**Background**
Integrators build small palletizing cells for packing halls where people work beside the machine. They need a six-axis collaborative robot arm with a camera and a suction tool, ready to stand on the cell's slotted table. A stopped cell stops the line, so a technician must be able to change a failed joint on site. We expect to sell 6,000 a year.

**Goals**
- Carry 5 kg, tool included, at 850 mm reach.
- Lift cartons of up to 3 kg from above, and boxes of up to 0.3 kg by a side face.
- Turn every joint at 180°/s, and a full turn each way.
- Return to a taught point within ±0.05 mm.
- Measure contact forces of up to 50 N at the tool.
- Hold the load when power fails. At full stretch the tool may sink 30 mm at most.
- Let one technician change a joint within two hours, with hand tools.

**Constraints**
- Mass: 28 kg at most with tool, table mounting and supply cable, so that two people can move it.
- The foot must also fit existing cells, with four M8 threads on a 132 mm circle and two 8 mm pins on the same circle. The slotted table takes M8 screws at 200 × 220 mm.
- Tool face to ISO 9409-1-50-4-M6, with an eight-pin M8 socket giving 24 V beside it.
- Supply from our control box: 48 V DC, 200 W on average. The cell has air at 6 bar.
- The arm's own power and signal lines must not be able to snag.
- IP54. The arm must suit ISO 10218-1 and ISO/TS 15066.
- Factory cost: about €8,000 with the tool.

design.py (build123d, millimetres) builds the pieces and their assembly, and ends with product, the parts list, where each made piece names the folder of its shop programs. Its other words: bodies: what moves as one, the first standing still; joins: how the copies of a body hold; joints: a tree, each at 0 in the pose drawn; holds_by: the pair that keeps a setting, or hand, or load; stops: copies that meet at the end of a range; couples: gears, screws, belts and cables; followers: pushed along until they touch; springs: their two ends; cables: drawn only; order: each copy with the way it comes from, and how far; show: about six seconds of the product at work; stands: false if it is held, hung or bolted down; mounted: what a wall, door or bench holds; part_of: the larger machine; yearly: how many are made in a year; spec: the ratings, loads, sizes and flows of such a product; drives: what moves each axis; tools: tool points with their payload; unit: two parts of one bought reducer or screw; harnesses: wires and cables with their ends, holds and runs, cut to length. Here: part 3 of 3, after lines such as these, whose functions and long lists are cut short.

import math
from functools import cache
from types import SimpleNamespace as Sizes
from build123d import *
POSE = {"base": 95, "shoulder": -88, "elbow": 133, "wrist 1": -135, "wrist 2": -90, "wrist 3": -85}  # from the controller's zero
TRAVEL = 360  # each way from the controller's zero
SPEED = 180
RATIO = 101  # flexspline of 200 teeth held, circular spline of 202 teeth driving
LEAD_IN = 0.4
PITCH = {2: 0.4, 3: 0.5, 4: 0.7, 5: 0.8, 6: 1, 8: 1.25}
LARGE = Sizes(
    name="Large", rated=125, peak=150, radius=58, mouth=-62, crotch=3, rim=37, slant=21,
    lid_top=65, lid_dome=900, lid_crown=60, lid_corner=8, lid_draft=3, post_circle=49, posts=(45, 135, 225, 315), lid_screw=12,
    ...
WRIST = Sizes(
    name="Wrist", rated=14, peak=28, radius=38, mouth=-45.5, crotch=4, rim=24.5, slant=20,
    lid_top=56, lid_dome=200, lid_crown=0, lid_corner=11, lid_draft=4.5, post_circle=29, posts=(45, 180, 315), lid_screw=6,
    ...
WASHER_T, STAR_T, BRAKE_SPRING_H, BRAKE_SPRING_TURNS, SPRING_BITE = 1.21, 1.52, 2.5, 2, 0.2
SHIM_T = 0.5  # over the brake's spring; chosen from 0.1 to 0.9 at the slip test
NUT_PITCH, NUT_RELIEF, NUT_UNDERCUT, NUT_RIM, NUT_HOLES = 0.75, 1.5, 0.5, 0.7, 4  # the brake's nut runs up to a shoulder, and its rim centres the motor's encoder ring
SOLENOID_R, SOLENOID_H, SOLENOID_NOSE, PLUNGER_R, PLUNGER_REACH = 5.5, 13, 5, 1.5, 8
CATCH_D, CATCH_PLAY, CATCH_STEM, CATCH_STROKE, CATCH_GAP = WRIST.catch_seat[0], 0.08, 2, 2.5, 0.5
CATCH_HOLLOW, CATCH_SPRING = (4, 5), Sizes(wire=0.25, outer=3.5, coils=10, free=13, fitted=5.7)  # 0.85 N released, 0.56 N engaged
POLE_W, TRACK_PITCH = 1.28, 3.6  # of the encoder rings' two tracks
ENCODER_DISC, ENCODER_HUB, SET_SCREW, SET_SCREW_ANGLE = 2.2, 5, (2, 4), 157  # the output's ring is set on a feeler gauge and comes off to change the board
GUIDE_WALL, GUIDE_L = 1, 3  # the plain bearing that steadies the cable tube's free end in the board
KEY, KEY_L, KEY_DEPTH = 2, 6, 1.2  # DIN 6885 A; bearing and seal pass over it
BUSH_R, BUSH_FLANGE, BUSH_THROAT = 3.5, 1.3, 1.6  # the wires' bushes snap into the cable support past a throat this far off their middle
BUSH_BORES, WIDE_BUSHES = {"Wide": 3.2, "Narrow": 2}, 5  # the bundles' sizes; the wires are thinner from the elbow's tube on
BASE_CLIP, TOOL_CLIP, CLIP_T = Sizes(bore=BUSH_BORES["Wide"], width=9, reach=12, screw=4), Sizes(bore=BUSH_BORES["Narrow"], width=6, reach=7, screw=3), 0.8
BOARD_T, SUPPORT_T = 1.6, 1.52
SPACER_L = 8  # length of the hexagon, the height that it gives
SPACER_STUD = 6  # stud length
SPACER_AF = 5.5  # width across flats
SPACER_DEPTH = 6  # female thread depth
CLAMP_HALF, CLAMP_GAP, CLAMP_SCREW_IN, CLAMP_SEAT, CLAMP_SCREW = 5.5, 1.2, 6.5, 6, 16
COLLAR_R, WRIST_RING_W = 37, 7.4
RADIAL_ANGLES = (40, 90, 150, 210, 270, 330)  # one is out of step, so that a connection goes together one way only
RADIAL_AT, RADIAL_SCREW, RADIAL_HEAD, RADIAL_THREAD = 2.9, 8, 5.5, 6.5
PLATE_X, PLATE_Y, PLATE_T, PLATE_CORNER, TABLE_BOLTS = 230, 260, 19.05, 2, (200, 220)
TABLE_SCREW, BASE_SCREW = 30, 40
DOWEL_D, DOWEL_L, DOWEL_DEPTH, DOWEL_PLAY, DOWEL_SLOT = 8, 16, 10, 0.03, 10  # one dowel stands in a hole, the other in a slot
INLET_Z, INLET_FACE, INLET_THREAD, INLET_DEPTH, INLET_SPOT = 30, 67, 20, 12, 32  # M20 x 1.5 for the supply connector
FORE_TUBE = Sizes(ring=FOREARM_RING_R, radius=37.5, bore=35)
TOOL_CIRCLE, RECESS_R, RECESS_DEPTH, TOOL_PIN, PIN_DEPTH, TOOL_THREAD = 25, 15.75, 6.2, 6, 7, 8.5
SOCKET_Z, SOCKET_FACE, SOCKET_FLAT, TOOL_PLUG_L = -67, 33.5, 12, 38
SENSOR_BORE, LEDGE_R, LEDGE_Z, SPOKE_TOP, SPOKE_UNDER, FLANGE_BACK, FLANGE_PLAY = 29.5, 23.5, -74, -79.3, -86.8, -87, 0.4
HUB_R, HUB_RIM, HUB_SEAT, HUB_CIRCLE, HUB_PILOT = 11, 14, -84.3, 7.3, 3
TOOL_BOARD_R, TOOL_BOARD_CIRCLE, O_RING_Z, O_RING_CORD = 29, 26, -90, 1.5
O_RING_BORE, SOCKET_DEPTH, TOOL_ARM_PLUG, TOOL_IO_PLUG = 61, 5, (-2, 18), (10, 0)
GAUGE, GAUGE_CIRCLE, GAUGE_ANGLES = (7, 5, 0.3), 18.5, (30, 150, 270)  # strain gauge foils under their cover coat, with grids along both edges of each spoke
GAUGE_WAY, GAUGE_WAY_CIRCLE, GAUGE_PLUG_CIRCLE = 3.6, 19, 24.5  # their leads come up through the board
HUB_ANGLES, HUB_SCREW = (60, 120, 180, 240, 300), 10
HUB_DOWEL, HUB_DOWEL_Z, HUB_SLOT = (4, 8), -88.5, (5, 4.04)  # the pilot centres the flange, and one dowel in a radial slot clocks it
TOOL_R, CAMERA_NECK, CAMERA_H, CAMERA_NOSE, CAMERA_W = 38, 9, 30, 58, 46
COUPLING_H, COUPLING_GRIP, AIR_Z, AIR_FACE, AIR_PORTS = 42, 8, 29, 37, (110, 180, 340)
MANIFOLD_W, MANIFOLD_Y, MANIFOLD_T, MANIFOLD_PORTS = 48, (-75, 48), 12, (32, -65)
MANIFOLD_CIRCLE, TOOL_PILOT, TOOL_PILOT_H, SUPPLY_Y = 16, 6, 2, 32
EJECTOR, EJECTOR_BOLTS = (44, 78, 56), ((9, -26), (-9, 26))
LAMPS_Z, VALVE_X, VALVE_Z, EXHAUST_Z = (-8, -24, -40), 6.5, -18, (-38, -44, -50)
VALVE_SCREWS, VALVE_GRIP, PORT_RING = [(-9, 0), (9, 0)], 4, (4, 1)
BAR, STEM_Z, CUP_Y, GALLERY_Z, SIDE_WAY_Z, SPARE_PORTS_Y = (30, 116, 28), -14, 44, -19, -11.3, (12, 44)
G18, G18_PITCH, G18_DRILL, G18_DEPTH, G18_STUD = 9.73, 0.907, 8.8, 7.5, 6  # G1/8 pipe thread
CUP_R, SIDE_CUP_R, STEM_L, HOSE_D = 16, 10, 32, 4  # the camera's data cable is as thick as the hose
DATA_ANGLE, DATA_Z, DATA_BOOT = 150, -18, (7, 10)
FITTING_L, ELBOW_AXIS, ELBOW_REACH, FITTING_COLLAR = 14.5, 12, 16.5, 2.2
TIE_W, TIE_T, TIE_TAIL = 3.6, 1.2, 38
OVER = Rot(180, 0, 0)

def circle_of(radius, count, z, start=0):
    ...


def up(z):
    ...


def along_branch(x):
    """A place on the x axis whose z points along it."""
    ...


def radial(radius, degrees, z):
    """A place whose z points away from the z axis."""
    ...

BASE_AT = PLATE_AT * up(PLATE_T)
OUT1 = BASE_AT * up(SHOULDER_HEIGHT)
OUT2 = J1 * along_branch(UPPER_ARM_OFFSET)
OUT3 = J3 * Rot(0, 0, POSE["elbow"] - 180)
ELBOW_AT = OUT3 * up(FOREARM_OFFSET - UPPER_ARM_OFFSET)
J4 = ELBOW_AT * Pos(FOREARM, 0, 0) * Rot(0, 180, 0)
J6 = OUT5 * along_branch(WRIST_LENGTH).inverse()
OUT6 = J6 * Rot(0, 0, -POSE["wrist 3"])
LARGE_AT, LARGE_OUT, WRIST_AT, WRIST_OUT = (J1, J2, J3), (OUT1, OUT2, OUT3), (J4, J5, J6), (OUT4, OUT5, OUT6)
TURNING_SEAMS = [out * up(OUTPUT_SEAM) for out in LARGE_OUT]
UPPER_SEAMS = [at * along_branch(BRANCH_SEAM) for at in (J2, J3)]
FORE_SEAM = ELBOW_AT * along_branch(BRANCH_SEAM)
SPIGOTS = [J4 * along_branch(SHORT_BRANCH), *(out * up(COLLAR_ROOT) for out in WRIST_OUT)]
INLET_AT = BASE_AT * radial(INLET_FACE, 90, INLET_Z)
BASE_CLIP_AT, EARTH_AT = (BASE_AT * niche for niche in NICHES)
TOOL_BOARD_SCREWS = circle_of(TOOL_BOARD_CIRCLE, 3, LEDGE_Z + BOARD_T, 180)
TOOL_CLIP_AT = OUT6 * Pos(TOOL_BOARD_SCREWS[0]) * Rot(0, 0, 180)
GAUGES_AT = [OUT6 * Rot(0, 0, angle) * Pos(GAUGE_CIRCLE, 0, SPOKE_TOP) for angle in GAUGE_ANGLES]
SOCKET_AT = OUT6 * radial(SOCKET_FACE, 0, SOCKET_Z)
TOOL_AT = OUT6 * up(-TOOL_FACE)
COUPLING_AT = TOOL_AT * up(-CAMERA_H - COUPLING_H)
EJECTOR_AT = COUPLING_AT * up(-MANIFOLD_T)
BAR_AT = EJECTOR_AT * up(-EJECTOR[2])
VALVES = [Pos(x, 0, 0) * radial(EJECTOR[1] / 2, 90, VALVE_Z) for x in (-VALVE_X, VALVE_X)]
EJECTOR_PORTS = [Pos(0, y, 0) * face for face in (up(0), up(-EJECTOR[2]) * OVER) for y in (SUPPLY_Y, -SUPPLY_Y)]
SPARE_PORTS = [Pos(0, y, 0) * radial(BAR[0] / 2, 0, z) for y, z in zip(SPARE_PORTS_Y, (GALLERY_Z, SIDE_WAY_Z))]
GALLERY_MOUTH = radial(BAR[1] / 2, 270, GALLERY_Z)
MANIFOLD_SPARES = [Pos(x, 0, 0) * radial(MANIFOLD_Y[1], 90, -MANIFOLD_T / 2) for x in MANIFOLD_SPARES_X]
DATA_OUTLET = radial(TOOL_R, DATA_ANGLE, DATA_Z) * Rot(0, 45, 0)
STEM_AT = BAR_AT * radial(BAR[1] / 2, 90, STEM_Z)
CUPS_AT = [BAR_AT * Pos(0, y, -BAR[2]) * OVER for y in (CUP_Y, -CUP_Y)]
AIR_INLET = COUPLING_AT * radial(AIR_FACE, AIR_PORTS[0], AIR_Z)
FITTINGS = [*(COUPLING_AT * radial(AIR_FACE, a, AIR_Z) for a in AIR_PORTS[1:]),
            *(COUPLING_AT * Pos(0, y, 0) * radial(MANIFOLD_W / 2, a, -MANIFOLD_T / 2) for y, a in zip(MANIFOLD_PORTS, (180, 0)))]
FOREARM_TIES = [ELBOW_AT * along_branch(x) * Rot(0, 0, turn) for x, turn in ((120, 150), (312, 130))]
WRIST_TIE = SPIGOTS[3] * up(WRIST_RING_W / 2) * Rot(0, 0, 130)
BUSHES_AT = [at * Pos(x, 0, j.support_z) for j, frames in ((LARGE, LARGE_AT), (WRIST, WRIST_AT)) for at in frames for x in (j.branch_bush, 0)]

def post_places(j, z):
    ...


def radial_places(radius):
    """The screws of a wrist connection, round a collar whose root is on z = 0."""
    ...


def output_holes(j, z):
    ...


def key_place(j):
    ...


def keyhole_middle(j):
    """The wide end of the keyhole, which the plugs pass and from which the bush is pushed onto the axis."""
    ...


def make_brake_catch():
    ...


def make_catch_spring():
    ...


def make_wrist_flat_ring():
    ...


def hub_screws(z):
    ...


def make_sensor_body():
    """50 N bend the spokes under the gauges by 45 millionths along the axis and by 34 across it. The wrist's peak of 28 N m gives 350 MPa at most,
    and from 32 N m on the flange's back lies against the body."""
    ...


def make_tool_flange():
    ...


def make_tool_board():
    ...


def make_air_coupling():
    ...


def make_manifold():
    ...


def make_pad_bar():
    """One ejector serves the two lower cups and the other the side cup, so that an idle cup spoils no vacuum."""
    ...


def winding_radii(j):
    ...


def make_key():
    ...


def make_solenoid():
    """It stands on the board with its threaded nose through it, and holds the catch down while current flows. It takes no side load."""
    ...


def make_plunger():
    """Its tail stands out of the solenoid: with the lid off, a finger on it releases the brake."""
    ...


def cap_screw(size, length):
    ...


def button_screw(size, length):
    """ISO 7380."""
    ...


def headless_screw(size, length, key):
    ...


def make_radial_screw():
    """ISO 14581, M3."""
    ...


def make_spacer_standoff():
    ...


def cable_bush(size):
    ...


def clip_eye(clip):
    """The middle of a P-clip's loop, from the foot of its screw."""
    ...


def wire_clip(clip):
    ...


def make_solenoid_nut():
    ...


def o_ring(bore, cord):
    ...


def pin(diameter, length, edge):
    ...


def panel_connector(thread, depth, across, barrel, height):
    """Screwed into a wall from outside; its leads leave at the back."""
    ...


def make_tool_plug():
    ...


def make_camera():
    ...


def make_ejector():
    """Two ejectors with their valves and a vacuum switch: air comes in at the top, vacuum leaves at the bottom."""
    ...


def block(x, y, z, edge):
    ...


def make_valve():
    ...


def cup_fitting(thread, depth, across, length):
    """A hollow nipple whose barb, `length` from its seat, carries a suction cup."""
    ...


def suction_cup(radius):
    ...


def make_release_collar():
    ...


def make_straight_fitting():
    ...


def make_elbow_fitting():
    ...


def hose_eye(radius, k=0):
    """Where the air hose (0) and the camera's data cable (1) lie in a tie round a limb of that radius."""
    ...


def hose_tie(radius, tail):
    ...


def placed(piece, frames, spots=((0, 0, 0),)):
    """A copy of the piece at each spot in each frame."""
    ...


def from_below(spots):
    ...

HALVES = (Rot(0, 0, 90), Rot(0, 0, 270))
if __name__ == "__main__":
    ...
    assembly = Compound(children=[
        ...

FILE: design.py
        *placed(make_key(), WRIST_AT, [key_place(WRIST)]),  # Shaft key
        *placed(make_solenoid(), WRIST_AT, [WRIST.solenoid_at]),  # Brake solenoid
        *placed(make_plunger(), WRIST_AT, [WRIST.solenoid_at]),  # Solenoid plunger
        *placed(make_brake_catch(), WRIST_AT, [WRIST.catch_at]),  # Brake catch
        *placed(make_catch_spring(), WRIST_AT, [WRIST.catch_spring_at]),  # Catch spring
        *placed(make_solenoid_nut(), WRIST_AT, [WRIST.solenoid_at * up(-BOARD_T - 3) * Rot(0, 0, 30)]),  # Solenoid nut
        *placed(make_spacer_standoff(), WRIST_AT, post_places(WRIST, WRIST.board_top)),  # Board standoff
        *placed(make_spacer_standoff(), WRIST_AT, post_places(WRIST, WRIST.support_z + SUPPORT_T)),  # Lid standoff
        *placed(cable_bush("Wide"), BUSHES_AT[:WIDE_BUSHES]),  # Wide cable bush
        *placed(cable_bush("Narrow"), BUSHES_AT[WIDE_BUSHES:]),  # Narrow cable bush
        *placed(make_radial_screw(), SPIGOTS, radial_places(COLLAR_R)),  # Radial screw
        *placed(make_wrist_flat_ring(), SPIGOTS),  # Wrist flat ring
        OUT6 * make_sensor_body(),  # Sensor body-1
        OUT6 * make_tool_flange(),  # Tool flange-1
        OUT6 * up(O_RING_Z) * o_ring(O_RING_BORE, O_RING_CORD),  # Flange O-ring-1
        *placed(block(*GAUGE, 0.1), GAUGES_AT),  # Strain gauge
        OUT6 * Pos(HUB_CIRCLE, 0, HUB_DOWEL_Z) * pin(*HUB_DOWEL, LEAD_IN),  # Hub dowel-1
        *placed(cap_screw(4, HUB_SCREW), [OUT6], hub_screws(SPOKE_TOP)),  # Hub screw
        OUT6 * up(LEDGE_Z) * make_tool_board(),  # Tool board-1
        *placed(cap_screw(3, 6), [OUT6], TOOL_BOARD_SCREWS[1:]),  # Tool board screw
        TOOL_CLIP_AT * wire_clip(TOOL_CLIP),  # Tool wire clip-1
        TOOL_CLIP_AT * up(2 * CLIP_T) * cap_screw(3, 8),  # Tool clip screw-1
        SOCKET_AT * panel_connector(8, SOCKET_DEPTH, 10, 8, 8),  # Tool socket-1
        SOCKET_AT * make_tool_plug(),  # Tool plug-1
        TOOL_AT * make_camera(),  # Wrist camera-1
        COUPLING_AT * make_air_coupling(),  # Air coupling-1
        *placed(cap_screw(6, 45), [COUPLING_AT * up(COUPLING_H - COUPLING_GRIP) * OVER], circle_of(TOOL_CIRCLE, 4, 0, 45)),  # Tool screw
        COUPLING_AT * make_manifold(),  # Manifold-1
        *placed(cap_screw(5, 16), [COUPLING_AT * OVER], circle_of(MANIFOLD_CIRCLE, 4, MANIFOLD_T / 2)),  # Manifold screw
        EJECTOR_AT * make_ejector(),  # Vacuum unit-1
        *placed(block(9, 50, 1.5, 0.6), [EJECTOR_AT], [radial(EJECTOR[0] / 2, 0, z) for z in LAMPS_Z]),  # Vacuum unit window
        *placed(make_valve(), [EJECTOR_AT], VALVES),  # Vacuum unit valve
        *placed(cap_screw(3, 8), [EJECTOR_AT * valve * up(VALVE_GRIP) for valve in VALVES], VALVE_SCREWS),  # Valve screw
        *placed(o_ring(*PORT_RING), [EJECTOR_AT * port for port in EJECTOR_PORTS], [up(-0.4 * PORT_RING[1])]),  # Port O-ring
        BAR_AT * make_pad_bar(),  # Pad bar-1
        *placed(cap_screw(5, 90), [BAR_AT], [Pos(x, y, -BAR[2]) * OVER for x, y in EJECTOR_BOLTS]),  # Bar screw
        *placed(button_screw(5, 4), [BAR_AT], SPARE_PORTS),  # Blanking screw
        BAR_AT * GALLERY_MOUTH * headless_screw(G18, G18_STUD, 5),  # Gallery plug-1
        COUPLING_AT * radial(-MANIFOLD_Y[0], 270, -MANIFOLD_T / 2) * button_screw(5, 4),  # Blanking screw-3
        *placed(button_screw(5, 4), [COUPLING_AT], MANIFOLD_SPARES),  # Blanking screw
        *placed(cup_fitting(5, 4, 10, 5), CUPS_AT),  # Cup nipple
        *placed(suction_cup(CUP_R), CUPS_AT, [up(5)]),  # Suction cup
        STEM_AT * cup_fitting(G18, G18_STUD, 13, STEM_L),  # Side cup stem-1
        STEM_AT * up(STEM_L) * suction_cup(SIDE_CUP_R),  # Side cup-1
        *placed(make_straight_fitting(), FITTINGS),  # Air fitting
        *placed(make_release_collar(), FITTINGS, [up(FITTING_L)]),  # Air fitting collar
        AIR_INLET * make_elbow_fitting(),  # Air elbow-1
        AIR_INLET * radial(ELBOW_REACH, 0, ELBOW_AXIS) * make_release_collar(),  # Air elbow collar-1
        *placed(hose_tie(FORE_TUBE.radius, 8), FOREARM_TIES),  # Forearm hose tie
        WRIST_TIE * hose_tie(WRIST.radius, TIE_TAIL),  # Wrist hose tie-1
    ])


# ---- The product: pieces

ALUMINIUM, HARD_ALUMINIUM, DIE_CAST = "aluminium 6061-T6", "aluminium 7075-T6", "aluminium A380"
GREY, BLUE, BRIGHT, BLACK = "#757678 paint", "#9cc9e0 plastic", "aluminium", "#17191d paint"


def made(name, material, finish, **more):
    return {name: {"folder": name.lower().replace(" ", "_"), "material": material, "finish": finish, **more}}


def unit(name, material, finish, grams, **more):
    return {"bought": name, "material": material, "finish": finish, "grams": grams, **more}


def threads(places, size, length, male=False, pitch=None):
    """Threads that run from each place along its -z."""
    frames = [p if isinstance(p, Location) else Pos(p) for p in places]
    return [{"male": male, "d": size, "pitch": pitch or PITCH[size], "from": f.position, "to": (f * up(-length)).position} for f in frames]


def joint_pieces(j, gear, motor, bearing, grams):
    n = j.name
    coded = f"magnetic nonius encoder ring {2 * j.encoder_r} x {2 * j.encoder_bore:g}, {j.pole_pairs} and {j.pole_pairs - 1} pole pairs, poles {POLE_W} wide, on a steel back"
    preload, brake = (f"{kind} {2 * outer:g} x {2 * inner:g} x {sheet}, {free} high when free, {force} N at {fitted}" for kind, (inner, outer, sheet), (force, free), fitted in zip(
        ("wave spring washer", f"crest-to-crest wave spring of {BRAKE_SPRING_TURNS} turns,"), (j.preload_spring, j.brake_spring), j.spring_ratings, (j.preload, BRAKE_SPRING_H)))
    male, female = (threads([up(top)], j.nut_thread, top - end, outside, NUT_PITCH) for top, end, outside in ((j.shaft_top, j.nut_z + NUT_RELIEF, True), (j.encoder_z, j.nut_z, False)))
    return {
        **made(f"{n} lid", "PC-ABS", BLUE), **made(f"{n} lid gasket", "foam", "grey foam"),
        **made(f"{n} output flange", ALUMINIUM, BRIGHT), **made(f"{n} cable tube", ALUMINIUM, BRIGHT),
        **made(f"{n} rotor shaft", "alloy steel 42CrMo4", "steel", threads=male), **made(f"{n} bearing plate", ALUMINIUM, BRIGHT),
        **made(f"{n} brake nut", HARD_ALUMINIUM, BRIGHT, threads=female), **made(f"{n} wire funnel", "acetal (POM)", "#d8d8d8 plastic"),
        **made(f"{n} wear ring", "acetal (POM)", "#d8d8d8 plastic"), **made(f"{n} brake star", "spring steel", "grey steel"),
        **made(f"{n} friction washer", "phosphor bronze", "bronze"), **made(f"{n} cable support", "aluminium 5052-H32", BRIGHT),
        **made(f"{n} drive board", "FR4", "green plastic"), **made(f"{n} flat ring", "rubber NBR", "black rubber", flexible=True),
        f"{n} stator": unit(motor, "laminated silicon steel", "steel", grams.stator),
        f"{n} windings": unit(motor, "copper, potted", "copper", grams.windings),
        f"{n} rotor": unit(motor, "steel ring with neodymium magnets", "nickel", grams.rotor),
        f"{n} flexspline": unit(gear, "alloy steel", "blackened steel", grams.flexspline),
        f"{n} circular spline": unit(gear, "ductile iron", "grey steel", grams.spline),
        f"{n} wave generator": unit(gear, "bearing steel", "bright steel", grams.wave),
        f"{n} gear outer ring": unit(gear, "bearing steel", "bright steel", grams.outer),
        f"{n} gear crossed rollers": unit(gear, "bearing steel", "chrome", grams.rollers),
        f"{n} gear inner ring": unit(gear, "bearing steel", "bright steel", grams.inner, threads=threads(from_below(output_holes(j, j.gear_face + j.spline_h)), j.screw, 8)),
        f"{n} bearing inner ring": unit(bearing, "bearing steel", "ground steel", grams.bearing),
        f"{n} bearing outer ring": unit(bearing, "bearing steel", "ground steel", grams.bearing),
        f"{n} preload spring": unit(preload, "spring steel", "bright steel", grams.springs[0], flexible=True),
        f"{n} brake spring": unit(brake, "spring steel", "bright steel", grams.springs[1], flexible=True),
        f"{n} brake shim": unit(f"shim washer DIN 988 {2 * j.brake_spring[0]} x {2 * j.shim_r} x {SHIM_T}", "steel", "bright steel", grams.shim),
        f"{n} circlip": unit(f"shaft circlip DIN 471 {2 * j.shaft_end} x {j.clip[1]}", "spring steel", "blackened steel", grams.clip, flexible=True),
        f"{n} shaft seal": unit(f"rotary shaft seal {2 * j.journal} x {2 * j.shaft_seal[0]} x {j.shaft_seal[1]}, nbr", "rubber NBR", "black rubber", grams.seal),
        f"{n} output seal": unit(f"rotary shaft seal {2 * j.shaft_end} x {2 * j.end_seal[0]:g} x {j.end_seal[1]}, nbr", "rubber NBR", "black rubber", grams.seal / 2),
        f"{n} brim O-ring": {"bought": "ORING {}x{}".format(*j.brim_ring)},
        f"{n} spline O-ring": {"bought": "ORING {}x{}".format(*j.spline_ring)},
        f"{n} motor encoder ring": unit(coded, "steel, bonded ferrite", "#3a3632 plastic", grams.encoders[0]),
        f"{n} output encoder ring": unit(f"{coded} and a hub of bore {2 * j.tube_seat}", "aluminium, steel, bonded ferrite", "#3a3632 plastic", grams.encoders[1],
                                         threads=threads([j.set_screw_at], *SET_SCREW)),
        f"{n} tube guide": unit(f"polymer plain bearing sleeve {2 * j.tube_seat} x {2 * (j.tube_seat + GUIDE_WALL)} x {GUIDE_L}", "pom", "#e6dfc0 plastic", grams.guide),
        f"{n} gear screw": {"bought": f"ISO4762 M{j.screw}x{j.gear_screw}"},
        f"{n} output screw": {"bought": f"ISO4762 M{j.screw}x{j.output_screw}"},
        f"{n} lid screw": {"bought": f"ISO7380 M3x{j.lid_screw}", "finish": "stainless steel"},
    }


SOLENOID = f"tubular push solenoid 12 V 2 W, 72 ohm, for pull-in pulses of 48 V, with through plunger, stroke {CATCH_STROKE}"
VACUUM_UNIT = "twin vacuum ejector with valves and vacuum switch, 24 V 2 W, 6 bar"
FITTING, ELBOW_FITTING = "one-touch air fitting M5 for 4 mm hose, wide collar, 10 bar", "one-touch air elbow M5 for 4 mm hose, wide collar, 10 bar"
CUP, SIDE_CUP = "vacuum suction cup 32 mm, flat, silicone, M5 male", "vacuum suction cup 20 mm, flat, silicone, on a G1/8 stem"
PIECES = {
    **made("Adapter plate", ALUMINIUM, BRIGHT), **made("Base", ALUMINIUM, BRIGHT),
    **made("Large housing", DIE_CAST, GREY, inside=BRIGHT), **made("Wrist housing", DIE_CAST, GREY, inside=BRIGHT), **made("Long wrist housing", DIE_CAST, GREY, inside=BRIGHT),
    **joint_pieces(LARGE, "strain wave reducer, high-torque hollow hat unit 25 with sealed crossed roller bearing, 101 to 1, 140 N m average, 204 N m repeated peak, 369 N m momentary peak",
                   "frameless torque motor 85 x 17, bore 35, 48 V, 1.8 N m at 14 A rms and 3100 rpm, 11 V peak per 1000 rpm, 0.1 ohm and 0.2 mH between phases",
                   "sealed ball bearing 6806, 30 x 42 x 7",
                   Sizes(stator=295, windings=55, rotor=310, flexspline=135, spline=180, wave=125, outer=450, rollers=38, inner=380, bearing=12, springs=(1.7, 5.2), shim=2.7, clip=3, seal=5,
                         encoders=(8, 20), guide=0.3)),

    **joint_pieces(WRIST, "strain wave reducer, high-torque hollow hat unit 14 with sealed crossed roller bearing, 101 to 1, 14 N m average, 36 N m peak",
                   "frameless torque motor 50 x 14, bore 23, 48 V, 0.42 N m at 2.8 A, 3800 rpm", "sealed ball bearing 6704, 20 x 27 x 4",
                   Sizes(stator=69, windings=21, rotor=55, flexspline=45, spline=42, wave=32, outer=140, rollers=8, inner=120, bearing=3, springs=(0.4, 1), shim=1.2, clip=1, seal=2,
                         encoders=(4, 7), guide=0.2)),
    **made("Large clamp", HARD_ALUMINIUM, BRIGHT), **made("Forearm clamp", HARD_ALUMINIUM, BRIGHT),
    **made("Brake catch", "alloy steel 42CrMo4", "steel"), **made("Long brake catch", "alloy steel 42CrMo4", "steel"), **made("Catch spring", "spring steel", "steel"),
    **made("Large clamp seal", "foam", "black foam"), **made("Forearm clamp seal", "foam", "black foam"),
    **made("Forearm flat ring", "rubber NBR", "black rubber", flexible=True),
    **made("Upper arm flare", ALUMINIUM, BRIGHT), **made("Upper arm tube", ALUMINIUM, BRIGHT), **made("Elbow counterpart", "aluminium A356", GREY),
    **made("Forearm flare", ALUMINIUM, BRIGHT), **made("Forearm tube", ALUMINIUM, BRIGHT), **made("Forearm end", ALUMINIUM, BRIGHT),
    **made("Sensor body", HARD_ALUMINIUM, BRIGHT), **made("Tool flange", HARD_ALUMINIUM, BRIGHT), **made("Tool board", "FR4", "green plastic"),
    **made("Air coupling", ALUMINIUM, BLACK), **made("Manifold", ALUMINIUM, BRIGHT), **made("Pad bar", ALUMINIUM, BLACK),
    "Table screw": {"bought": f"ISO4762 M8x{TABLE_SCREW}", "finish": "stainless steel", "hosted": True},
    "Base screw": {"bought": f"ISO4762 M8x{BASE_SCREW}", "finish": "stainless steel"},
    "Base dowel": {"bought": f"ISO2338 {DOWEL_D}x{DOWEL_L}"},
    "Clamp screw": {"bought": f"ISO4762 M5x{CLAMP_SCREW}"},
    "Encoder set screw": {"bought": f"ISO4026 M{SET_SCREW[0]}x{SET_SCREW[1]}"},
    "Hub screw": {"bought": f"ISO4762 M4x{HUB_SCREW}"},
    "Hub dowel": {"bought": f"ISO2338 {HUB_DOWEL[0]}x{HUB_DOWEL[1]}"},
    "Tool board screw": {"bought": "ISO4762 M3x6"},
    "Tool clip screw": {"bought": "ISO4762 M3x8"},
    "Base clip screw": {"bought": "ISO4762 M4x8"},
    "Earth screw": {"bought": "ISO4762 M4x8"},
    **{f"{name} wire clip": unit(f"nylon P-clip for {clip.bore} mm cable, M{clip.screw} hole", "PA6", "black plastic", grams, flexible=True)
       for name, clip, grams in (("Base", BASE_CLIP, 0.4), ("Tool", TOOL_CLIP, 0.2))},
    "Tool screw": {"bought": "ISO4762 M6x45"},
    "Manifold screw": {"bought": "ISO4762 M5x16"},
    "Bar screw": {"bought": "ISO4762 M5x90"},
    "Blanking screw": unit("pneumatic blanking screw M5 x 4, button head, with sealing coat, 10 bar", "brass", "nickel", 1.7, threads=threads([up(0)], 5, 4, True)),
    "Gallery plug": unit("pneumatic socket plug G1/8, with sealing coat, 10 bar", "brass", "nickel", 3.3, threads=threads([up(0)], G18, G18_STUD, True, G18_PITCH)),
    "Solenoid nut": {"bought": "ISO4035 M6x0.75"},
    "Flange O-ring": {"bought": f"ORING {O_RING_BORE}x{O_RING_CORD}"},
    "Port O-ring": {"bought": f"ORING {PORT_RING[0]}x{PORT_RING[1]}"},
    "Valve screw": {"bought": "ISO4762 M3x8"},
    "Strain gauge": unit("foil strain gauge with two full bridges, for upright and sideways bending, 1000 ohm, 1.8 V, matched to aluminium, with leads", "polyimide, constantan", "#c8862a plastic", 0.03),
    "Radial screw": unit(f"countersunk socket screw M3 x {RADIAL_SCREW}, head 5.5 to ISO 14581", "steel", "blackened steel", 0.5, threads=threads([up(-1.25)], 3, RADIAL_SCREW - 1.25, True)),
    "Shaft key": unit(f"parallel key DIN 6885 A {KEY} x {KEY} x {KEY_L}", "steel C45", "steel", 0.2),
    "Catch bush": unit(f"hardened drill bush DIN 179 A {CATCH_D} x {LARGE.catch_seat[0]} x {LARGE.catch_depth:g}, ground", "hardened steel", "ground steel", 5.8),
    "Brake solenoid": unit(SOLENOID, "steel, copper", "zinc steel", 8, threads=threads([up(0)], 6, SOLENOID_NOSE, True, 0.75)),
    "Solenoid plunger": unit(SOLENOID, "steel", "bright steel", 1.7),
    **{name: unit(f"male-female hexagon standoff M3 x {SPACER_L} + {SPACER_STUD}, {SPACER_AF} across flats, brass", "brass", "brass", 1.78,
                  threads=threads([up(-0.75)], 3, SPACER_STUD - 0.75, True) + threads([up(SPACER_L)], 3, SPACER_DEPTH)) for name in ("Board standoff", "Lid standoff")},
    **{f"{size} cable bush": unit(f"split strain relief bush, bore {bore}, for a {2 * BUSH_R:g} hole in 1.5 sheet", "TPU", "black plastic", 0.2, flexible=True)
       for size, bore in BUSH_BORES.items()},
    "Supply connector": unit("circular hybrid connector M17, screened, 9 pins (6 power, earth, data pair), panel, 63 V, 5 A a pin", "brass", "nickel", 40,
                             threads=threads([up(0)], INLET_THREAD, INLET_DEPTH, True, 1.5)),
    "Tool socket": unit("circular connector M8 A, 8 pins, panel, 30 V, 1.5 A", "brass", "nickel", 5, threads=threads([up(0)], 8, SOCKET_DEPTH, True, 1) + threads([up(8)], 8, 5, True, 1)),
    "Tool plug": unit("circular cable plug M8 A, 8 pins, straight, 30 V, 1.5 A", "TPU", "black plastic", 6, threads=threads([up(3) * OVER], 8, 5, pitch=1)),
    "Wrist camera": unit("wrist camera 24 V 3 W with ISO 9409-1-50-4-M6 faces and a tool outlet", "aluminium", BLACK, 160),
    "Vacuum unit": unit(VACUUM_UNIT, "aluminium", BLACK, 290, threads=threads([valve * Pos(spot) for valve in VALVES for spot in VALVE_SCREWS], 3, 5)),
    "Vacuum unit window": unit(VACUUM_UNIT, "PC", "#3f8cff plastic", 1),
    "Vacuum unit valve": unit(VACUUM_UNIT, "aluminium", BRIGHT, 8),
    "Cup nipple": unit(CUP, "brass", "blackened steel", 4, threads=threads([up(0)], 5, 4, True)),
    "Suction cup": unit(CUP, "silicone", "#b01c30 rubber", 2, flexible=True),
    "Side cup stem": unit(SIDE_CUP, "brass", "nickel", 18, threads=threads([up(0)], G18, G18_STUD, True, G18_PITCH)),
    "Side cup": unit(SIDE_CUP, "silicone", "#3f86d6 rubber", 1, flexible=True),
    "Air fitting": unit(FITTING, "brass", "nickel", 6, threads=threads([up(0)], 5, 4, True)),
    "Air fitting collar": unit(FITTING, "pom", "#8fc8e8 plastic", 0.2),
    "Air elbow": unit(ELBOW_FITTING, "brass", "black plastic", 5, threads=threads([up(0)], 5, 4, True)),
    "Air elbow collar": unit(ELBOW_FITTING, "pom", "#8fc8e8 plastic", 0.2),
    "Forearm hose tie": unit("cable tie 3.6 x 300, nylon, 180 N", "PA6", "black plastic", 1.2, flexible=True),
    "Wrist hose tie": unit("cable tie 3.6 x 290, nylon, 180 N", "PA6", "black plastic", 1.3, flexible=True),
}


# ---- The product: the six joints, each with its copies, joins and steps

AXES = list(POSE)
LINKS = ["base", "shoulder link", "upper arm", "forearm", "wrist 1 link", "wrist 2 link", "tool link"]
HOUSINGS = ["Large housing-1", "Large housing-2", "Large housing-3", "Wrist housing-1", "Long wrist housing-1", "Wrist housing-2"]


def copies(piece, each=1, k=0, skip=0):
    """The k-th set of `each` copies of a piece."""
    return [f"{piece}-{skip + k * each + i + 1}" for i in range(each)]


def point(frame, x=0, y=0, z=0):
    return (frame * Pos(x, y, z)).position


def way(frame, x=0, y=0, z=1):
    return (point(frame, x, y, z) - frame.position).normalized()


def put(names, frame, side=1, travel=60):
    return {"put": [names] if isinstance(names, str) else names, "from": way(frame, z=side), "travel": travel}


def module(i):
    j, k, name = (LARGE, WRIST)[i // 3], i % 3, AXES[i]
    at, out, housing = (LARGE_AT + WRIST_AT)[i], (LARGE_OUT + WRIST_OUT)[i], HOUSINGS[i]

    def one(piece):
        return f"{j.name} {piece}-{k + 1}"

    def many(piece, each):
        return copies(f"{j.name} {piece}", each, k)

    key, solenoid, plunger, spring, nut, set_screw = (f"{piece}-{i + 1}" for piece in (
        "Shaft key", "Brake solenoid", "Solenoid plunger", "Catch spring", "Solenoid nut", "Encoder set screw"))
    catch, catch_bush = (f"Long brake catch-{k + 1}", [f"Catch bush-{k + 1}"]) if j is LARGE else (f"Brake catch-{k + 1}", [])
    low_posts, high_posts = (copies(piece, len(j.posts), k, (i - k) * len(LARGE.posts)) for piece in ("Board standoff", "Lid standoff"))
    inner, outer, coils = (many(piece, 2) for piece in ("bearing inner ring", "bearing outer ring", "windings"))
    washers = many("friction washer", 2)
    bushes = (copies("Wide cable bush", WIDE_BUSHES) + copies("Narrow cable bush", len(BUSHES_AT) - WIDE_BUSHES))[2 * i:2 * i + 2]
    gear_screws, output_screws, lid_screws = many("gear screw", j.screws), many("output screw", j.screws), many("lid screw", len(j.posts))
    shaft, flange, plate, board = one("rotor shaft"), one("output flange"), one("bearing plate"), one("drive board")
    gear = [one(piece) for piece in ("flexspline", "gear outer ring", "gear crossed rollers", "gear inner ring", "circular spline")]
    return Sizes(
        j=j, name=name, at=at, one=one, board=board, coils=coils[0], bushes=bushes, solenoid=solenoid, plunger=plunger, catch=catch, spring=spring,
        washer=washers[1], star=one("brake star"), posts=high_posts,
        fixed=[housing, one("stator"), *coils, *outer, one("preload spring"), plate, one("shaft seal"), *gear[:3], one("brim O-ring"), *gear_screws, one("wear ring"),
               *catch_bush, spring, board, one("tube guide"), solenoid, nut, *low_posts, *high_posts, one("cable support"), *bushes, one("lid gasket"), one("lid"), *lid_screws],
        rotor=[shaft, one("rotor"), *inner, key, one("wave generator"), one("circlip"), *washers, one("brake spring"), one("brake shim"), one("brake nut"), one("motor encoder ring")],
        output=[*gear[3:], one("spline O-ring"), flange, one("output seal"), one("cable tube"), one("wire funnel"), *output_screws, one("output encoder ring"), set_screw],
        joins=[[one("stator"), housing, "glue"], [one("rotor"), shaft, "glue"], *([r, shaft, "press"] for r in inner), [outer[0], plate, "glue"],
               [one("shaft seal"), plate, "press"], [key, shaft, "press"], [one("output seal"), flange, "press"],
               *([bush, housing, "press"] for bush in catch_bush), [one("wire funnel"), one("cable tube"), "press"],
               [one("cable tube"), flange, "press"], [one("motor encoder ring"), one("brake nut"), "glue"], [one("tube guide"), board, "glue"],
               [solenoid, board, "solder"], *([bush, one("cable support"), "snap"] for bush in bushes), [one("lid gasket"), one("lid"), "glue"]],
        steps=[
            {"group": f"{name} rotor", "steps": [{"put": [shaft]}, put(key, at * key_place(j), 1, 5), put(one("rotor"), at),
                                                 put([inner[0], outer[0]], at, -1), put([inner[1], outer[1]], at)]},
            {"group": f"{name} bearing plate", "steps": [{"put": [plate]}, put(one("shaft seal"), at, -1, 20)]},
            {"group": f"{name} gear", "steps": [{"put": gear}, put(one("brim O-ring"), at, 1, 10), put(one("spline O-ring"), at, -1, 10)]},
            {"group": f"{name} output", "steps": [{"put": [flange]}, put(one("output seal"), at, 1, 20), put(one("cable tube"), at, 1, 20), put(one("wire funnel"), at, -1, 20)]},
            {"group": f"{name} board", "steps": [{"put": [board]}, put(one("tube guide"), at, 1, 10), put([solenoid, plunger], at, 1, 20), put(nut, at, -1, 20)]},
            {"group": f"{name} lid", "steps": [{"put": [one("lid")]}, put(one("lid gasket"), at, -1, 30)]},
            {"group": f"{name} joint", "steps": [
                {"put": [housing]}, *(put(bush, at) for bush in catch_bush),
                *(put(p, at, -1, 120) for p in ([one("stator"), *coils], one("preload spring"), f"@{name} rotor", f"@{name} bearing plate", f"@{name} gear", gear_screws)),
                # The shaft's keyed end is still bare: a sleeve on it holds against the nut's pin socket, and then turns the clutch for the slip test.
                *(put(p, at) for p in (spring, catch, washers[0], one("brake star"), washers[1], one("brake spring"), one("brake shim"), one("brake nut"),
                                       one("motor encoder ring"))),
                *(put(p, at, -1, 120) for p in (one("wave generator"), one("circlip"), one("wear ring"), f"@{name} output", output_screws)),
                # The cable tube centres the board by its guide, and only then are the standoffs tightened.
                put(f"@{name} board", at), put(low_posts, at),
                put(one("output encoder ring"), at), put(set_screw, at * j.output_ring_at * j.set_screw_at, 1, 10)]}],
        # The wires are threaded while the tube is open. Their plugs then pass the keyhole of the loose support, which is screwed down after them.
        closing=[put(one("cable support"), at), put(high_posts, at),
                 *({"put": [bush], "path": [way(at, 1, 0, 0) * aside, way(at) * 25]} for bush, aside in zip(bushes, (3, keyhole_middle(j)))),
                 put(f"@{name} lid", at), put(lid_screws, at)],
    )


def clamp_set(k):
    """The clamps of the three large outputs, of the upper arm's two ends, and of the forearm."""
    size, n, frame = ("Large", k, (TURNING_SEAMS + UPPER_SEAMS)[k]) if k < 5 else ("Forearm", 0, FORE_SEAM)
    seals = copies(f"{size} clamp seal", 1, k) if k < 3 else copies(f"{size} clamp seal", 2, k - 3, 3) if k < 5 else copies(f"{size} clamp seal", 2)
    halves, screws, flat_ring = copies(f"{size} clamp", 2, n), copies("Clamp screw", 2, k), f"{size} flat ring-{n + 1}"
    steps = [put(p, frame * turn * along_branch(0)) for pair in (halves, screws) for p, turn in zip(pair, HALVES)]
    return Sizes(at=frame, seals=seals, halves=halves, ring=flat_ring, all=[*seals, *halves, *screws, flat_ring], steps=[*steps, put(flat_ring, frame, 1, 14)])


def screwed_set(k):
    screws, flat_ring = copies("Radial screw", len(RADIAL_ANGLES), k), f"Wrist flat ring-{k + 1}"
    steps = [put(screw, SPIGOTS[k] * place, 1, 10) for screw, place in zip(screws, radial_places(COLLAR_R))]
    return Sizes(ring=flat_ring, all=[*screws, flat_ring], steps=[*steps, put(flat_ring, SPIGOTS[k], 1, 9)])


MODULES, CLAMPS, SCREWED = [module(i) for i in range(6)], [clamp_set(k) for k in range(6)], [screwed_set(k) for k in range(4)]
UPPER_TUBE_SET, FORE_TUBE_SET = ["Upper arm tube-1", *copies("Upper arm flare", 2)], ["Forearm tube-1", "Forearm flare-1", "Forearm end-1"]
VACUUM_SET = ["Vacuum unit-1", *copies("Vacuum unit window", len(LAMPS_Z)), *copies("Vacuum unit valve", 2)]
GAUGES, HUB_SCREWS = copies("Strain gauge", len(GAUGE_ANGLES)), copies("Hub screw", len(HUB_ANGLES))
SENSOR_SET = ["Sensor body-1", "Tool flange-1", "Flange O-ring-1", *GAUGES, "Hub dowel-1", *HUB_SCREWS,
              "Tool board-1", *copies("Tool board screw", 2), "Tool wire clip-1", "Tool clip screw-1", "Tool socket-1"]
TOOL_SET = ["Tool plug-1", "Wrist camera-1", "Air coupling-1", *copies("Tool screw", 4), "Manifold-1", *copies("Manifold screw", 4), *VACUUM_SET, "Pad bar-1",
            *copies("Valve screw", 4), *copies("Port O-ring", 4), *copies("Bar screw", 2), *copies("Blanking screw", 5), "Gallery plug-1",
            *copies("Cup nipple", 2), *copies("Suction cup", 2), "Side cup stem-1", "Side cup-1",
            *copies("Air fitting", 4), *copies("Air fitting collar", 4), "Air elbow-1", "Air elbow collar-1"]
LINK_COPIES = [
    ["Adapter plate-1", "Base-1", *CLAMPS[0].all, *MODULES[0].output],
    [*MODULES[0].fixed, *CLAMPS[1].all, *MODULES[1].output],
    [*MODULES[1].fixed, *CLAMPS[3].all, *UPPER_TUBE_SET, *CLAMPS[4].all, *MODULES[2].fixed],
    [*MODULES[2].output, *CLAMPS[2].all, "Elbow counterpart-1", *CLAMPS[5].all, *FORE_TUBE_SET, *copies("Forearm hose tie", 2), *SCREWED[0].all, *MODULES[3].fixed],
    [*MODULES[3].output, *SCREWED[1].all, *MODULES[4].fixed],
    [*MODULES[4].output, *SCREWED[2].all, *MODULES[5].fixed],
    [*MODULES[5].output, *SCREWED[3].all, *SENSOR_SET, *TOOL_SET, "Wrist hose tie-1"],
]
CARRIERS = [LINKS[k] for k in (1, 2, 2, 3, 4, 5)]  # the link that each housing belongs to
SENSE = (1, 1, 1, -1, -1, -1)  # the wrist's axes point toward their outputs

ORDER = [
    *(step for m in MODULES for step in m.steps),
    {"group": "upper tube", "steps": [{"put": UPPER_TUBE_SET[:1]}, *(put(p, f, -1) for p, f in zip(UPPER_TUBE_SET[1:], UPPER_SEAMS))]},
    {"group": "forearm tube", "steps": [{"put": FORE_TUBE_SET[:1]}, put("Forearm flare-1", FORE_SEAM, -1), put("Forearm end-1", SPIGOTS[0], -1)]},
    {"group": "tool flange", "steps": [{"put": ["Tool flange-1"]}, put("Hub dowel-1", OUT6), put("Flange O-ring-1", OUT6)]},
    {"group": "force sensor", "steps": [{"put": ["Sensor body-1"]}, put(GAUGES, OUT6), put("@tool flange", OUT6, -1), put(HUB_SCREWS, OUT6), put("Tool board-1", OUT6),
                                        put(copies("Tool board screw", 2), OUT6), put("Tool socket-1", SOCKET_AT), put("Tool wire clip-1", OUT6), put("Tool clip screw-1", OUT6)]},
    {"group": "foot", "steps": [{"put": ["Base-1"]}, put("Supply connector-1", INLET_AT), put(CLAMPS[0].seals, OUT1), put("@base joint", OUT1), *CLAMPS[0].steps,
                                put("Base wire clip-1", BASE_CLIP_AT), put(["Base clip screw-1", "Earth screw-1"], BASE_CLIP_AT)]},
    {"put": ["Adapter plate-1"]}, put(copies("Table screw", 4), BASE_AT), put(copies("Base dowel", 2), BASE_AT), put("@foot", BASE_AT),
    *({"put": [screw], "path": [(0, 0, BASE_SCREW + 2), outward]} for screw, outward in zip(copies("Base screw", 4), circle_of(60, 4, 0, 45))),
    put(CLAMPS[1].seals, OUT2), put("@shoulder joint", OUT2), *CLAMPS[1].steps,
    *(put(p, UPPER_SEAMS[0]) for p in (*CLAMPS[3].seals, "@upper tube")), *CLAMPS[3].steps,
    *(put(p, UPPER_SEAMS[0]) for p in (*CLAMPS[4].seals[::-1], "@elbow joint")), *CLAMPS[4].steps,
    put(CLAMPS[2].seals, OUT3, -1), put("Elbow counterpart-1", OUT3, -1), *CLAMPS[2].steps,
    *(put(p, FORE_SEAM) for p in (*CLAMPS[5].seals, "@forearm tube")), *CLAMPS[5].steps,
    *(step for k, group in enumerate(("@wrist 1 joint", "@wrist 2 joint", "@wrist 3 joint", "@force sensor")) for step in (put(group, SPIGOTS[k], -1), *SCREWED[k].steps)),
    *(step for m in MODULES for step in m.closing),
    *(put(p, TOOL_AT, -1, 50) for p in ("Wrist camera-1", "Air coupling-1", copies("Tool screw", 4), "Manifold-1", copies("Manifold screw", 4))),
    {"group": "vacuum head", "steps": [{"put": VACUUM_SET}, put(copies("Valve screw", 4), STEM_AT),
                                       *(put(p, EJECTOR_AT * port) for p, port in zip(copies("Port O-ring", 4), EJECTOR_PORTS)),
                                       put("Pad bar-1", BAR_AT, -1), put(copies("Bar screw", 2), BAR_AT, -1, 100),
                                       put(copies("Blanking screw", 2), BAR_AT * along_branch(0)), put("Gallery plug-1", STEM_AT, -1),
                                       put(["Side cup stem-1", "Side cup-1"], STEM_AT),
                                       *(put([f"Cup nipple-{k + 1}", f"Suction cup-{k + 1}"], f) for k, f in enumerate(CUPS_AT))]},
    put("@vacuum head", TOOL_AT, -1, 20), put("Blanking screw-3", STEM_AT, -1), put(copies("Blanking screw", 2, skip=3), STEM_AT),
    *(put([f"Air fitting-{k + 1}", f"Air fitting collar-{k + 1}"], f) for k, f in enumerate(FITTINGS)),
    put(["Air elbow-1", "Air elbow collar-1"], AIR_INLET), put("Tool plug-1", SOCKET_AT),
    {"put": [*copies("Forearm hose tie", 2), "Wrist hose tie-1"], "in_place": "tied"},
]


# ---- The product: wiring inside the arm

# From the base to the tool: gauge, wires to a pole, and mean amps of the supply. The wires are fine-stranded, with thin PTFE, and a joint twists them between bush and funnel:
# a full turn over 112 mm is 3210 degrees a metre, where AWG24 bears 3440; over a wrist's 92 mm it is 3900, where AWG26 bears 3950.
LINK_WIRES = [(24, LARGE.supply_pins, amps) for amps in (4.2, 3.5, 2.8)] + [(24, 1, 2), (26, 1, 1.4), (26, 1, 0.9), (26, 1, 0.4)]
PORTS = {"branch": ("J1", "J3"), "tube": ("J2", "J4")}  # a drive's sockets for supply and bus
BUS_WIRES = (("BUS_A", "white"), ("BUS_B", "black"))
TOOL_PINS = [("AI2", "white"), ("AI3", "brown"), ("DI1", "green"), ("DI0", "yellow"), ("+24V", "grey"), ("DO1", "pink"), ("DO0", "blue"), ("GND", "red")]
GAUGE_PINS = [("+1V8", "red"), ("GND", "black"), ("BEND{}_P", "green"), ("BEND{}_N", "white"), ("SIDE{}_N", "yellow"), ("SIDE{}_P", "blue")]


def twisted(*run):
    return {"via": list(run), "cover": "twisted"}


def drive_port(i, side, fused=False):
    """One end of a link: two plugs on a drive, a bush in its cable support, and the way out through its tube or its branch."""
    m, j, name, k = MODULES[i], MODULES[i].j, f"{side} {i + 1}", list(PORTS).index(side)
    x = 0 if side == "tube" else j.branch_bush
    way_out = [(0, 0, j.tube_top - 10), (0, 0, j.floor), (0, 0, j.funnel_end)] if side == "tube" else [(x + 2, 1, j.board_z - 4), (j.radius + 2, 1, 4)]
    threaded = j is WRIST and side == "tube"  # through the narrow tubes go only the crimped contacts; the housings follow
    plugs, refs, places, tails = [f"{name} supply", f"{name} bus"], list(PORTS[side]), [j.power_plugs[k], j.bus_plugs[k]], list(j.tails[k])
    poles = 2 if fused else 2 * j.supply_pins
    if fused:
        refs[0], places[0], tails[0] = "J7", j.fused_plug, j.fused_tail
    return Sizes(
        ends={plug: {"board": m.board, "ref": ref, "keyed": "alike and in parallel", "fitted_in_place": threaded, "after": m.posts[0]} for plug, ref in zip(plugs, refs)},
        holds={name: {"by": m.bushes[k], "at": point(m.at, x, 0, j.support_z + SUPPORT_T / 2), "along": way(m.at)}},
        runs=[twisted(name, length, point(m.at, (x + px) / 2, py / 2, j.wire_top), plug) for plug, (px, py), length in zip(plugs, places, tails)],
        pins=[f"{plugs[0]}.{pin + 1}" for pin in range(poles)], bus=(plugs[1], 1), way=[name, *(point(m.at, *p) for p in way_out)], wires=[],
        supply="WRIST_48V>+48V" if fused else "+48V")


def clipped_port(name, end, poles, copy, frame, clip, tail, *points, **more):
    """One end of a link: a single plug, and a P-clip that keeps the joint's twist from it."""
    hold = f"{name} clip"
    return Sizes(ends={name: end}, holds={hold: {"by": copy, "at": point(frame, *clip_eye(clip)), "along": way(frame, 0, 1, 0), **more}},
                 runs=[twisted(name, *tail, hold)], pins=[f"{name}.{pin + 1}" for pin in range(poles)], bus=(name, poles + 1), way=[hold, *points], wires=[], supply="+48V")


def link_harness(k, near, far, length, after, *between):
    """The wires run in twisted pairs from plug to plug: the two of the bus, and each supply wire with its return."""
    gauge, each, amps = LINK_WIRES[k]
    kinds = [(near.supply, "red")] * each + [("GND", "black")] * each
    supply = [[net, a, b, f"AWG{gauge} PTFE flex {colour}", round(amps / each, 2)] for (net, colour), a, b in zip(kinds, near.pins, far.pins)]
    bus = [[net, *(f"{plug}.{pin + n}" for plug, pin in (near.bus, far.bus)), f"AWG28 PTFE flex {colour}", 0.05] for n, (net, colour) in enumerate(BUS_WIRES)]
    return {"name": f"{LINKS[k].capitalize()} harness", "after": after, "ends": near.ends | far.ends, "holds": near.holds | far.holds,
            "runs": [*near.runs, twisted(near.way[0], length, *near.way[1:], *between, *reversed(far.way)), *far.runs], "wires": [*supply, *bus, *near.wires]}


def motor_leads(m):
    j, x = m.j, sum(winding_radii(m.j)) / 2 + 1
    lead = {"on": m.coils, "by": "lead", "at": point(m.at, x, 0, j.stack_top + j.winding), "out": way(m.at, 1, 0, 3), "row": way(m.at, 0, 1, 0), "pitch": 2}
    size, amps, length = j.motor_leads
    phases = [phase for phase in zip("UVW", ("red", "white", "black")) for _ in range(j.phase_pins)]
    over_the_board = [(j.lead_hole[0] + 2, -1, j.web_top), (j.branch_bush + 1, -6, j.board_z), (j.branch_bush + 1, -11, j.support_z + 2),
                      (j.branch_bush / 2 + 3, j.motor_plug[1] / 2 - 5, j.wire_top)]
    return {"name": f"{m.name.capitalize()} motor leads", "after": f"@{m.name} joint",
            "ends": {"motor": lead, "drive": {"board": m.board, "ref": "J5", "fitted_in_place": True, "after": m.posts[0]}},
            "runs": [["motor", length, *(point(m.at, *p) for p in over_the_board), "drive"]],
            "wires": [[f"PHASE_{phase}", f"motor.{k + 1}", f"drive.{k + 1}", f"{size} {colour}", amps] for k, (phase, colour) in enumerate(phases)]}


def lead_end(copy, frame, z, by="lead", **more):
    return {"on": copy, "by": by, "at": point(frame, z=z), "out": way(frame), **more}


def hose(name, k, length, *points):
    """From a port of the coupling to a port of the manifold."""
    ends = {end: lead_end(f"Air fitting collar-{n + 1}", FITTINGS[n], FITTING_L + FITTING_COLLAR, "fitting") for end, n in (("coupling", k), ("manifold", k + 2))}
    return {"name": name, "ends": ends, "runs": [["coupling", length, *(point(COUPLING_AT, *p) for p in points), "manifold"]],
            "cables": [{"kind": "PU hose 4x2.5 black", "d": HOSE_D, "from": "coupling", "to": "manifold"}]}


def gauge_leads(k):
    frame, x = GAUGES_AT[k], GAUGE_WAY_CIRCLE - GAUGE_CIRCLE
    tabs = {str(n + 1): point(frame, x + dx, dy, z) for n, (dx, dy, z) in enumerate(circle_of(0.8, len(GAUGE_PINS), GAUGE[2]))}
    return {"name": f"Gauge {k + 1} leads", "after": "Tool board-1",
            "ends": {"gauge": lead_end(GAUGES[k], frame * Pos(x, 0), GAUGE[2], pins=tabs),
                     "board": {"board": "Tool board-1", "ref": f"J{k + 3}", "fitted_in_place": True, "keyed": "each reaches its own socket only"}},
            "runs": [["gauge", 24, point(frame, x, 0, 12), point(frame, x + 3, 0, 18), "board"]],
            "wires": [[net.format(k + 1), f"gauge.{n + 1}", f"board.{n + 1}", f"AWG32 PTFE {colour}", 0.01] for n, (net, colour) in enumerate(GAUGE_PINS)]}


INLET = clipped_port("inlet", lead_end("Supply connector-1", INLET_AT * OVER, INLET_DEPTH, row=(-1, 0, 0), pitch=1.7), 2 * LARGE.supply_pins, "Base wire clip-1", BASE_CLIP_AT, BASE_CLIP,
                     [70, point(BASE_AT, 18, 36, 20)], point(BASE_AT, 38, -20, 14), point(BASE_AT, 8, -16, 48))
INLET.ends["earth"] = {"on": "Earth screw-1", "by": "ring M4", "at": EARTH_AT.position, "out": way(EARTH_AT, -1, 0, 0), "row": way(EARTH_AT), "after": "Earth screw-1"}
INLET.runs.append(["inlet", 85, point(BASE_AT, -12, 22, 18), "earth"])
INLET.wires.append(["PE", f"inlet.{INLET.bus[1] + len(BUS_WIRES)}", "earth.1", "AWG18 silicone green-yellow"])
TOOL_PORT = clipped_port("tool", {"board": "Tool board-1", "ref": "J1", "after": "Tool socket-1"}, 2, "Tool wire clip-1", TOOL_CLIP_AT, TOOL_CLIP,
                         [42, point(OUT6, -9, 14, -56)], point(OUT6, -13, -11, -66), after="Tool clip screw-1")
HARNESSES = [
    link_harness(0, INLET, drive_port(0, "tube"), 250, "@base joint"),
    link_harness(1, drive_port(0, "branch"), drive_port(1, "tube"), 164, "@shoulder joint"),
    link_harness(2, drive_port(1, "branch"), drive_port(2, "branch"), 405, "@elbow joint"),
    link_harness(3, drive_port(2, "tube", fused=True), drive_port(3, "branch"), 550, "@wrist 1 joint", point(ELBOW_AT, 18, 0, 18), FORE_SEAM.position),
    link_harness(4, drive_port(3, "tube"), drive_port(4, "branch"), 170, "@wrist 2 joint"),
    link_harness(5, drive_port(4, "tube"), drive_port(5, "branch"), 138, "@wrist 3 joint"),
    link_harness(6, drive_port(5, "tube"), TOOL_PORT, 125, "@force sensor"),
    *map(motor_leads, MODULES), *map(gauge_leads, range(len(GAUGES))),
    {"name": "Tool socket leads", "after": "Tool socket-1",
     "ends": {"socket": lead_end("Tool socket-1", SOCKET_AT * OVER, SOCKET_DEPTH, pins={str(k + 1): point(SOCKET_AT, *p) for k, p in enumerate(circle_of(2, 8, -SOCKET_DEPTH))}),
              "board": {"board": "Tool board-1", "ref": "J2", "fitted_in_place": True}},
     "runs": [["socket", 25, point(OUT6, 16, 0, SOCKET_Z + 8), "board"]],
     "wires": [[net, f"socket.{k + 1}", f"board.{k + 1}", f"AWG28 silicone {colour}", 0.6 if k in (4, 7) else 0.1] for k, (net, colour) in enumerate(TOOL_PINS)]},
    {"name": "Camera cable", "ends": {"plug": lead_end("Tool socket-1", SOCKET_AT, TOOL_PLUG_L, "M8 8", drawn="Tool plug-1"),
                                      "camera": lead_end("Wrist camera-1", TOOL_AT * radial(TOOL_R, -60, -18), 0)},
     "runs": [["plug", 130, point(TOOL_AT, 78, -32, 14), "camera"]], "cables": [{"kind": "8x0.08 black flex cable", "d": 4, "from": "plug", "to": "camera", "amps": 0.25}]},
    {"name": "Vacuum unit cable", "ends": {"camera": lead_end("Wrist camera-1", TOOL_AT * radial(TOOL_R, -100, -18), 0),
                                           "unit": lead_end("Vacuum unit-1", EJECTOR_AT * radial(EJECTOR[1] / 2, -90, -15), 0)},
     "runs": [["camera", 150, point(COUPLING_AT, -5, -88, 0), "unit"]], "cables": [{"kind": "5x0.14 black flex cable", "d": 4, "from": "camera", "to": "unit", "amps": 0.1}]},
    hose("Front air hose", 0, 85, (-72, 22, 10)), hose("Rear air hose", 1, 90, (72, -48, 10)),
]
AIR_MOUTHS = [*[(point(AIR_INLET, ELBOW_REACH - 8, 0, ELBOW_AXIS), 6)] * 2,  # 6 bar to each ejector
              (point(STEM_AT, z=STEM_L), 0.8), (point(CUPS_AT[0], z=5), 0.8)]  # 0.8 bar of vacuum at the cups


def outside_line(k, finish, end):
    """The cell's air hose (0) or the camera's data cable (1), tied along the arm. Their slack suits the cell's program and not the joints' whole travel."""
    beside = k * (HOSE_D + 2)
    return {"d": HOSE_D, "finish": finish, "through": [
        [LINKS[0], point(BASE_AT, 330, 150 + beside, HOSE_D / 2 - PLATE_T), (-1, 0, 0)],
        [LINKS[1], point(BASE_AT, 95, 80 + beside, 245), (-4, -2, 6)],
        [LINKS[3], point(ELBOW_AT, 140, 70, -45 - beside), way(ELBOW_AT, -5, -9, -4)],
        [LINKS[3], point(ELBOW_AT, 94 - beside, -10 - beside, -56), way(ELBOW_AT, 0, -3, 2)],
        *([LINKS[3], point(tie, *hose_eye(FORE_TUBE.radius, 1 - k)), way(tie)] for tie in FOREARM_TIES),
        [LINKS[3], point(J4, 52 + beside, -54, -25), way(J4, -1, -2, -6)],
        [LINKS[5], point(J6, 48, -15 - beside, 50 + beside), way(J6, -3, -3, -2)],
        [LINKS[5], point(J6, 2 + beside, -46, -8), way(J6, -1, 0, -2)],
        [LINKS[6], point(WRIST_TIE, *hose_eye(WRIST.radius, k)), way(WRIST_TIE, z=-1)],
        [LINKS[6], end.position, way(end, z=-1)]]}


def reach(base, shoulder, elbow, turn, seconds):
    return {"move": {"base": base, "shoulder": shoulder, "elbow": elbow, "wrist 1": -shoulder - elbow, "wrist 2": 0, "wrist 3": turn}, "seconds": seconds}


product = {
    "name": "Six-axis collaborative robot arm with suction tool",
    "yearly": 6000,
    "pieces": PIECES,
    "bodies": {**dict(zip(LINKS, LINK_COPIES)), **{f"{m.name} rotor": m.rotor for m in MODULES}, **{f"{m.name} catch": [m.catch] for m in MODULES},
               **{f"{m.name} plunger": [m.plunger] for m in MODULES}, **{f"{m.name} star": [m.star] for m in MODULES}},
    "joins": [
        *(join for m in MODULES for join in m.joins),
        # Laser welds with 4047 filler, dressed flush. Teeth and radial holes are cut after welding, the second end from the first, which makes axes 2, 3 and 4 parallel.
        *([end, tube[0], "weld"] for tube in (UPPER_TUBE_SET, FORE_TUBE_SET) for end in tube[1:]),
        *([dowel, "Adapter plate-1", "press"] for dowel in copies("Base dowel", 2)),
        ["Hub dowel-1", "Tool flange-1", "press"], *([gauge, "Sensor body-1", "glue"] for gauge in GAUGES),
        *([tie, "Forearm tube-1", "tie"] for tie in copies("Forearm hose tie", 2)), ["Wrist hose tie-1", SCREWED[3].ring, "tie"],
        *([window, "Vacuum unit-1", "glue"] for window in copies("Vacuum unit window", len(LAMPS_Z))),
        *([collar, fitting, "snap"] for collar, fitting in zip(copies("Air fitting collar", 4), copies("Air fitting", 4))), ["Air elbow collar-1", "Air elbow-1", "snap"],
    ],
    "joints": [
        # Each module turns a full turn each way. The controller keeps links apart, which leaves the elbow about 160 degrees each way
        *({"name": m.name, "type": "hinge", "on": LINKS[i], "moves": LINKS[i + 1], "at": m.at.position, "axis": way(m.at, z=SENSE[i]),
           "range": [-TRAVEL - POSE[m.name], TRAVEL - POSE[m.name]]} for i, m in enumerate(MODULES)),
        *({"name": f"{m.name} rotor", "type": "hinge", "on": link, "moves": f"{m.name} rotor", "at": m.at.position, "axis": way(m.at, z=sense)}
          for m, link, sense in zip(MODULES, CARRIERS, SENSE)),
        *({"name": f"{m.name} brake", "type": "slide", "on": link, "moves": f"{m.name} plunger", "at": (m.at * m.j.solenoid_at).position, "axis": way(m.at),
           "range": [0, CATCH_STROKE], "holds_by": [m.solenoid, m.plunger]} for m, link in zip(MODULES, CARRIERS)),
        *({"name": f"{m.name} catch", "type": "slide", "on": link, "moves": f"{m.name} catch", "at": (m.at * m.j.catch_at).position, "axis": way(m.at),
           "range": [0, CATCH_STROKE]} for m, link in zip(MODULES, CARRIERS)),
        # When the catch rises into the running star, the star springs under its own blow of 0.15 J with 580 N (wrist: 380 N), then slips between its washers and brakes the rotor.
        # Bronze runs on the phosphated star in MoS2 paste, with a friction of about 0.125. The shim sets each clutch to slip at 1.6 to 1.8 N m (wrist: 0.2 to 0.24).
        # A load that drives the gear at an efficiency of 0.7 then meets 260 N m at most (wrist: 35), under the gear's momentary peak; a gear without loss still holds 162 N m (wrist: 20).
        *({"name": f"{m.name} clutch", "type": "hinge", "on": f"{m.name} rotor", "moves": f"{m.name} star", "at": m.at.position, "axis": way(m.at),
           "holds_by": [m.washer, m.star]} for m in MODULES),
    ],
    "stops": [{"joint": f"{m.name} brake", "at": end, "between": [m.plunger, m.solenoid]} for m in MODULES for end in (0, CATCH_STROKE)],
    "followers": [{"joint": f"{m.name} catch", "between": [m.catch, m.plunger], "toward": 1} for m in MODULES],
    "springs": [{"copy": m.spring, "from": [link, point(m.at * m.j.catch_spring_at)],
                 "to": [f"{m.name} catch", point(m.at * m.j.catch_spring_at, z=CATCH_SPRING.fitted)]} for m, link in zip(MODULES, CARRIERS)],
    "couples": [{"follows": f"{m.name} rotor", "drive": m.name, "ratio": RATIO if link == LINKS[i] else -RATIO,
                 "between": [m.one("wave generator"), m.one("circular spline")], "unit": True} for i, (m, link) in enumerate(zip(MODULES, CARRIERS))],
    # Large joints: 1.8 N m x 101 x 0.7 = 127 N m. The wrist's 14 N m is its gear's limit. 180 degrees a second take 3030 rpm, where a large motor
    # gives 33 V and needs 37 V at rated torque, of the bridge's 45.6 V. The controller shares 570 W among the joints.
    "drives": [{"joint": m.name, "by": [m.one("stator"), m.one("rotor")], "rated": m.j.rated, "peak": m.j.peak, "speed": SPEED, "brake": True} for m in MODULES],
    "tools": [{"on": "Tool flange-1", "at": TOOL_AT.position, "payload_kg": 5}],
    # 48 V, 4.2 A (12 A peak), comes from the control box through the base's connector and passes from drive to drive. The box fuses it with 8 A, slow, for three
    # AWG24 wires to a pole; the elbow's drive fuses the wrist's single wires with 3 A, slow (J7). The box takes the braking energy, and stops the motors before it cuts the 48 V.
    # Each drive makes 12 V, 0.15 A, from it 5 V, 0.21 A, for the encoders, and from that 3.3 V, 0.1 A. All share one RS-485 bus on a twisted pair, ended in the box and on the tool board.
    # Each motor hangs on its drive's three half bridges by its own leads (J5). The brake's solenoid is soldered to the drive's 48 V output (J6). The brakes are released in turn:
    # 48 V for 50 ms push with 1.85 N (warm: 1.2 N) at the full gap, against the spring's 0.56 N; then a duty of 0.2 holds with 2.9 N against 0.85 N.
    # A second processor on each drive checks both absolute angles, speed, current, heat and brake, reports by its own bus port, and can cut off gate drivers and brake.
    # Each encoder ring gives its reader 20 mT or more and the other reader 0.03 mT; they resolve 20 bits a turn (wrist: 19).
    # The tool board reads the force sensor's six bridges, and gives the tool socket 0, 12 or 24 V, 0.6 A, and an RS-485 port.
    # The socket feeds the camera and, through it, the vacuum unit's valves and switch. The camera sends its images by its own cable, outside the arm.
    # The control box and its 6 m cable are left out: the wiring starts at a connector in the base
    "harnesses": HARNESSES,
    "cables": [outside_line(0, "#5f9fe0 plastic", AIR_INLET * radial(ELBOW_REACH + FITTING_COLLAR, 0, ELBOW_AXIS)),
               outside_line(1, "#4a4f63 plastic", TOOL_AT * DATA_OUTLET * up(DATA_BOOT[1]))],
    "order": ORDER,
    "show": [
        reach(0, 2.5, 1, 0, 0.5), reach(0, -5, -18, 0, 0.8),
        reach(70, 14, -40, 90, 1.4), reach(70, 24, -29, 90, 0.8), reach(70, 10, -44, 90, 0.6),
        {"move": {"base": -25, "shoulder": -12, "elbow": -38, "wrist 1": -10, "wrist 2": 60, "wrist 3": -90}, "seconds": 1.5},
        reach(0, 0, 0, 0, 1.2),
        {"move": {f"{name} brake": CATCH_STROKE for name in AXES}, "seconds": 0.2},
    ],
    "stands": False,
    "mounted": ["Adapter plate-1", *copies("Table screw", 4)],
    "part_of": "palletizing cell with a slotted table",
    "spec": {"grams": 20600 + 3100 + 1500, "volts": 48, "watts": 200, "ip": 54, "mates": [["Base-1", "PCD 132"], ["Tool flange-1", "PCD 50"]],
             "flows": [{"of": "air", "bar": bar, "in": mouth, "out": point(EJECTOR_AT * port, z=-6), "bore": 2} for port, (mouth, bar) in zip(EJECTOR_PORTS, AIR_MOUTHS)]},
}
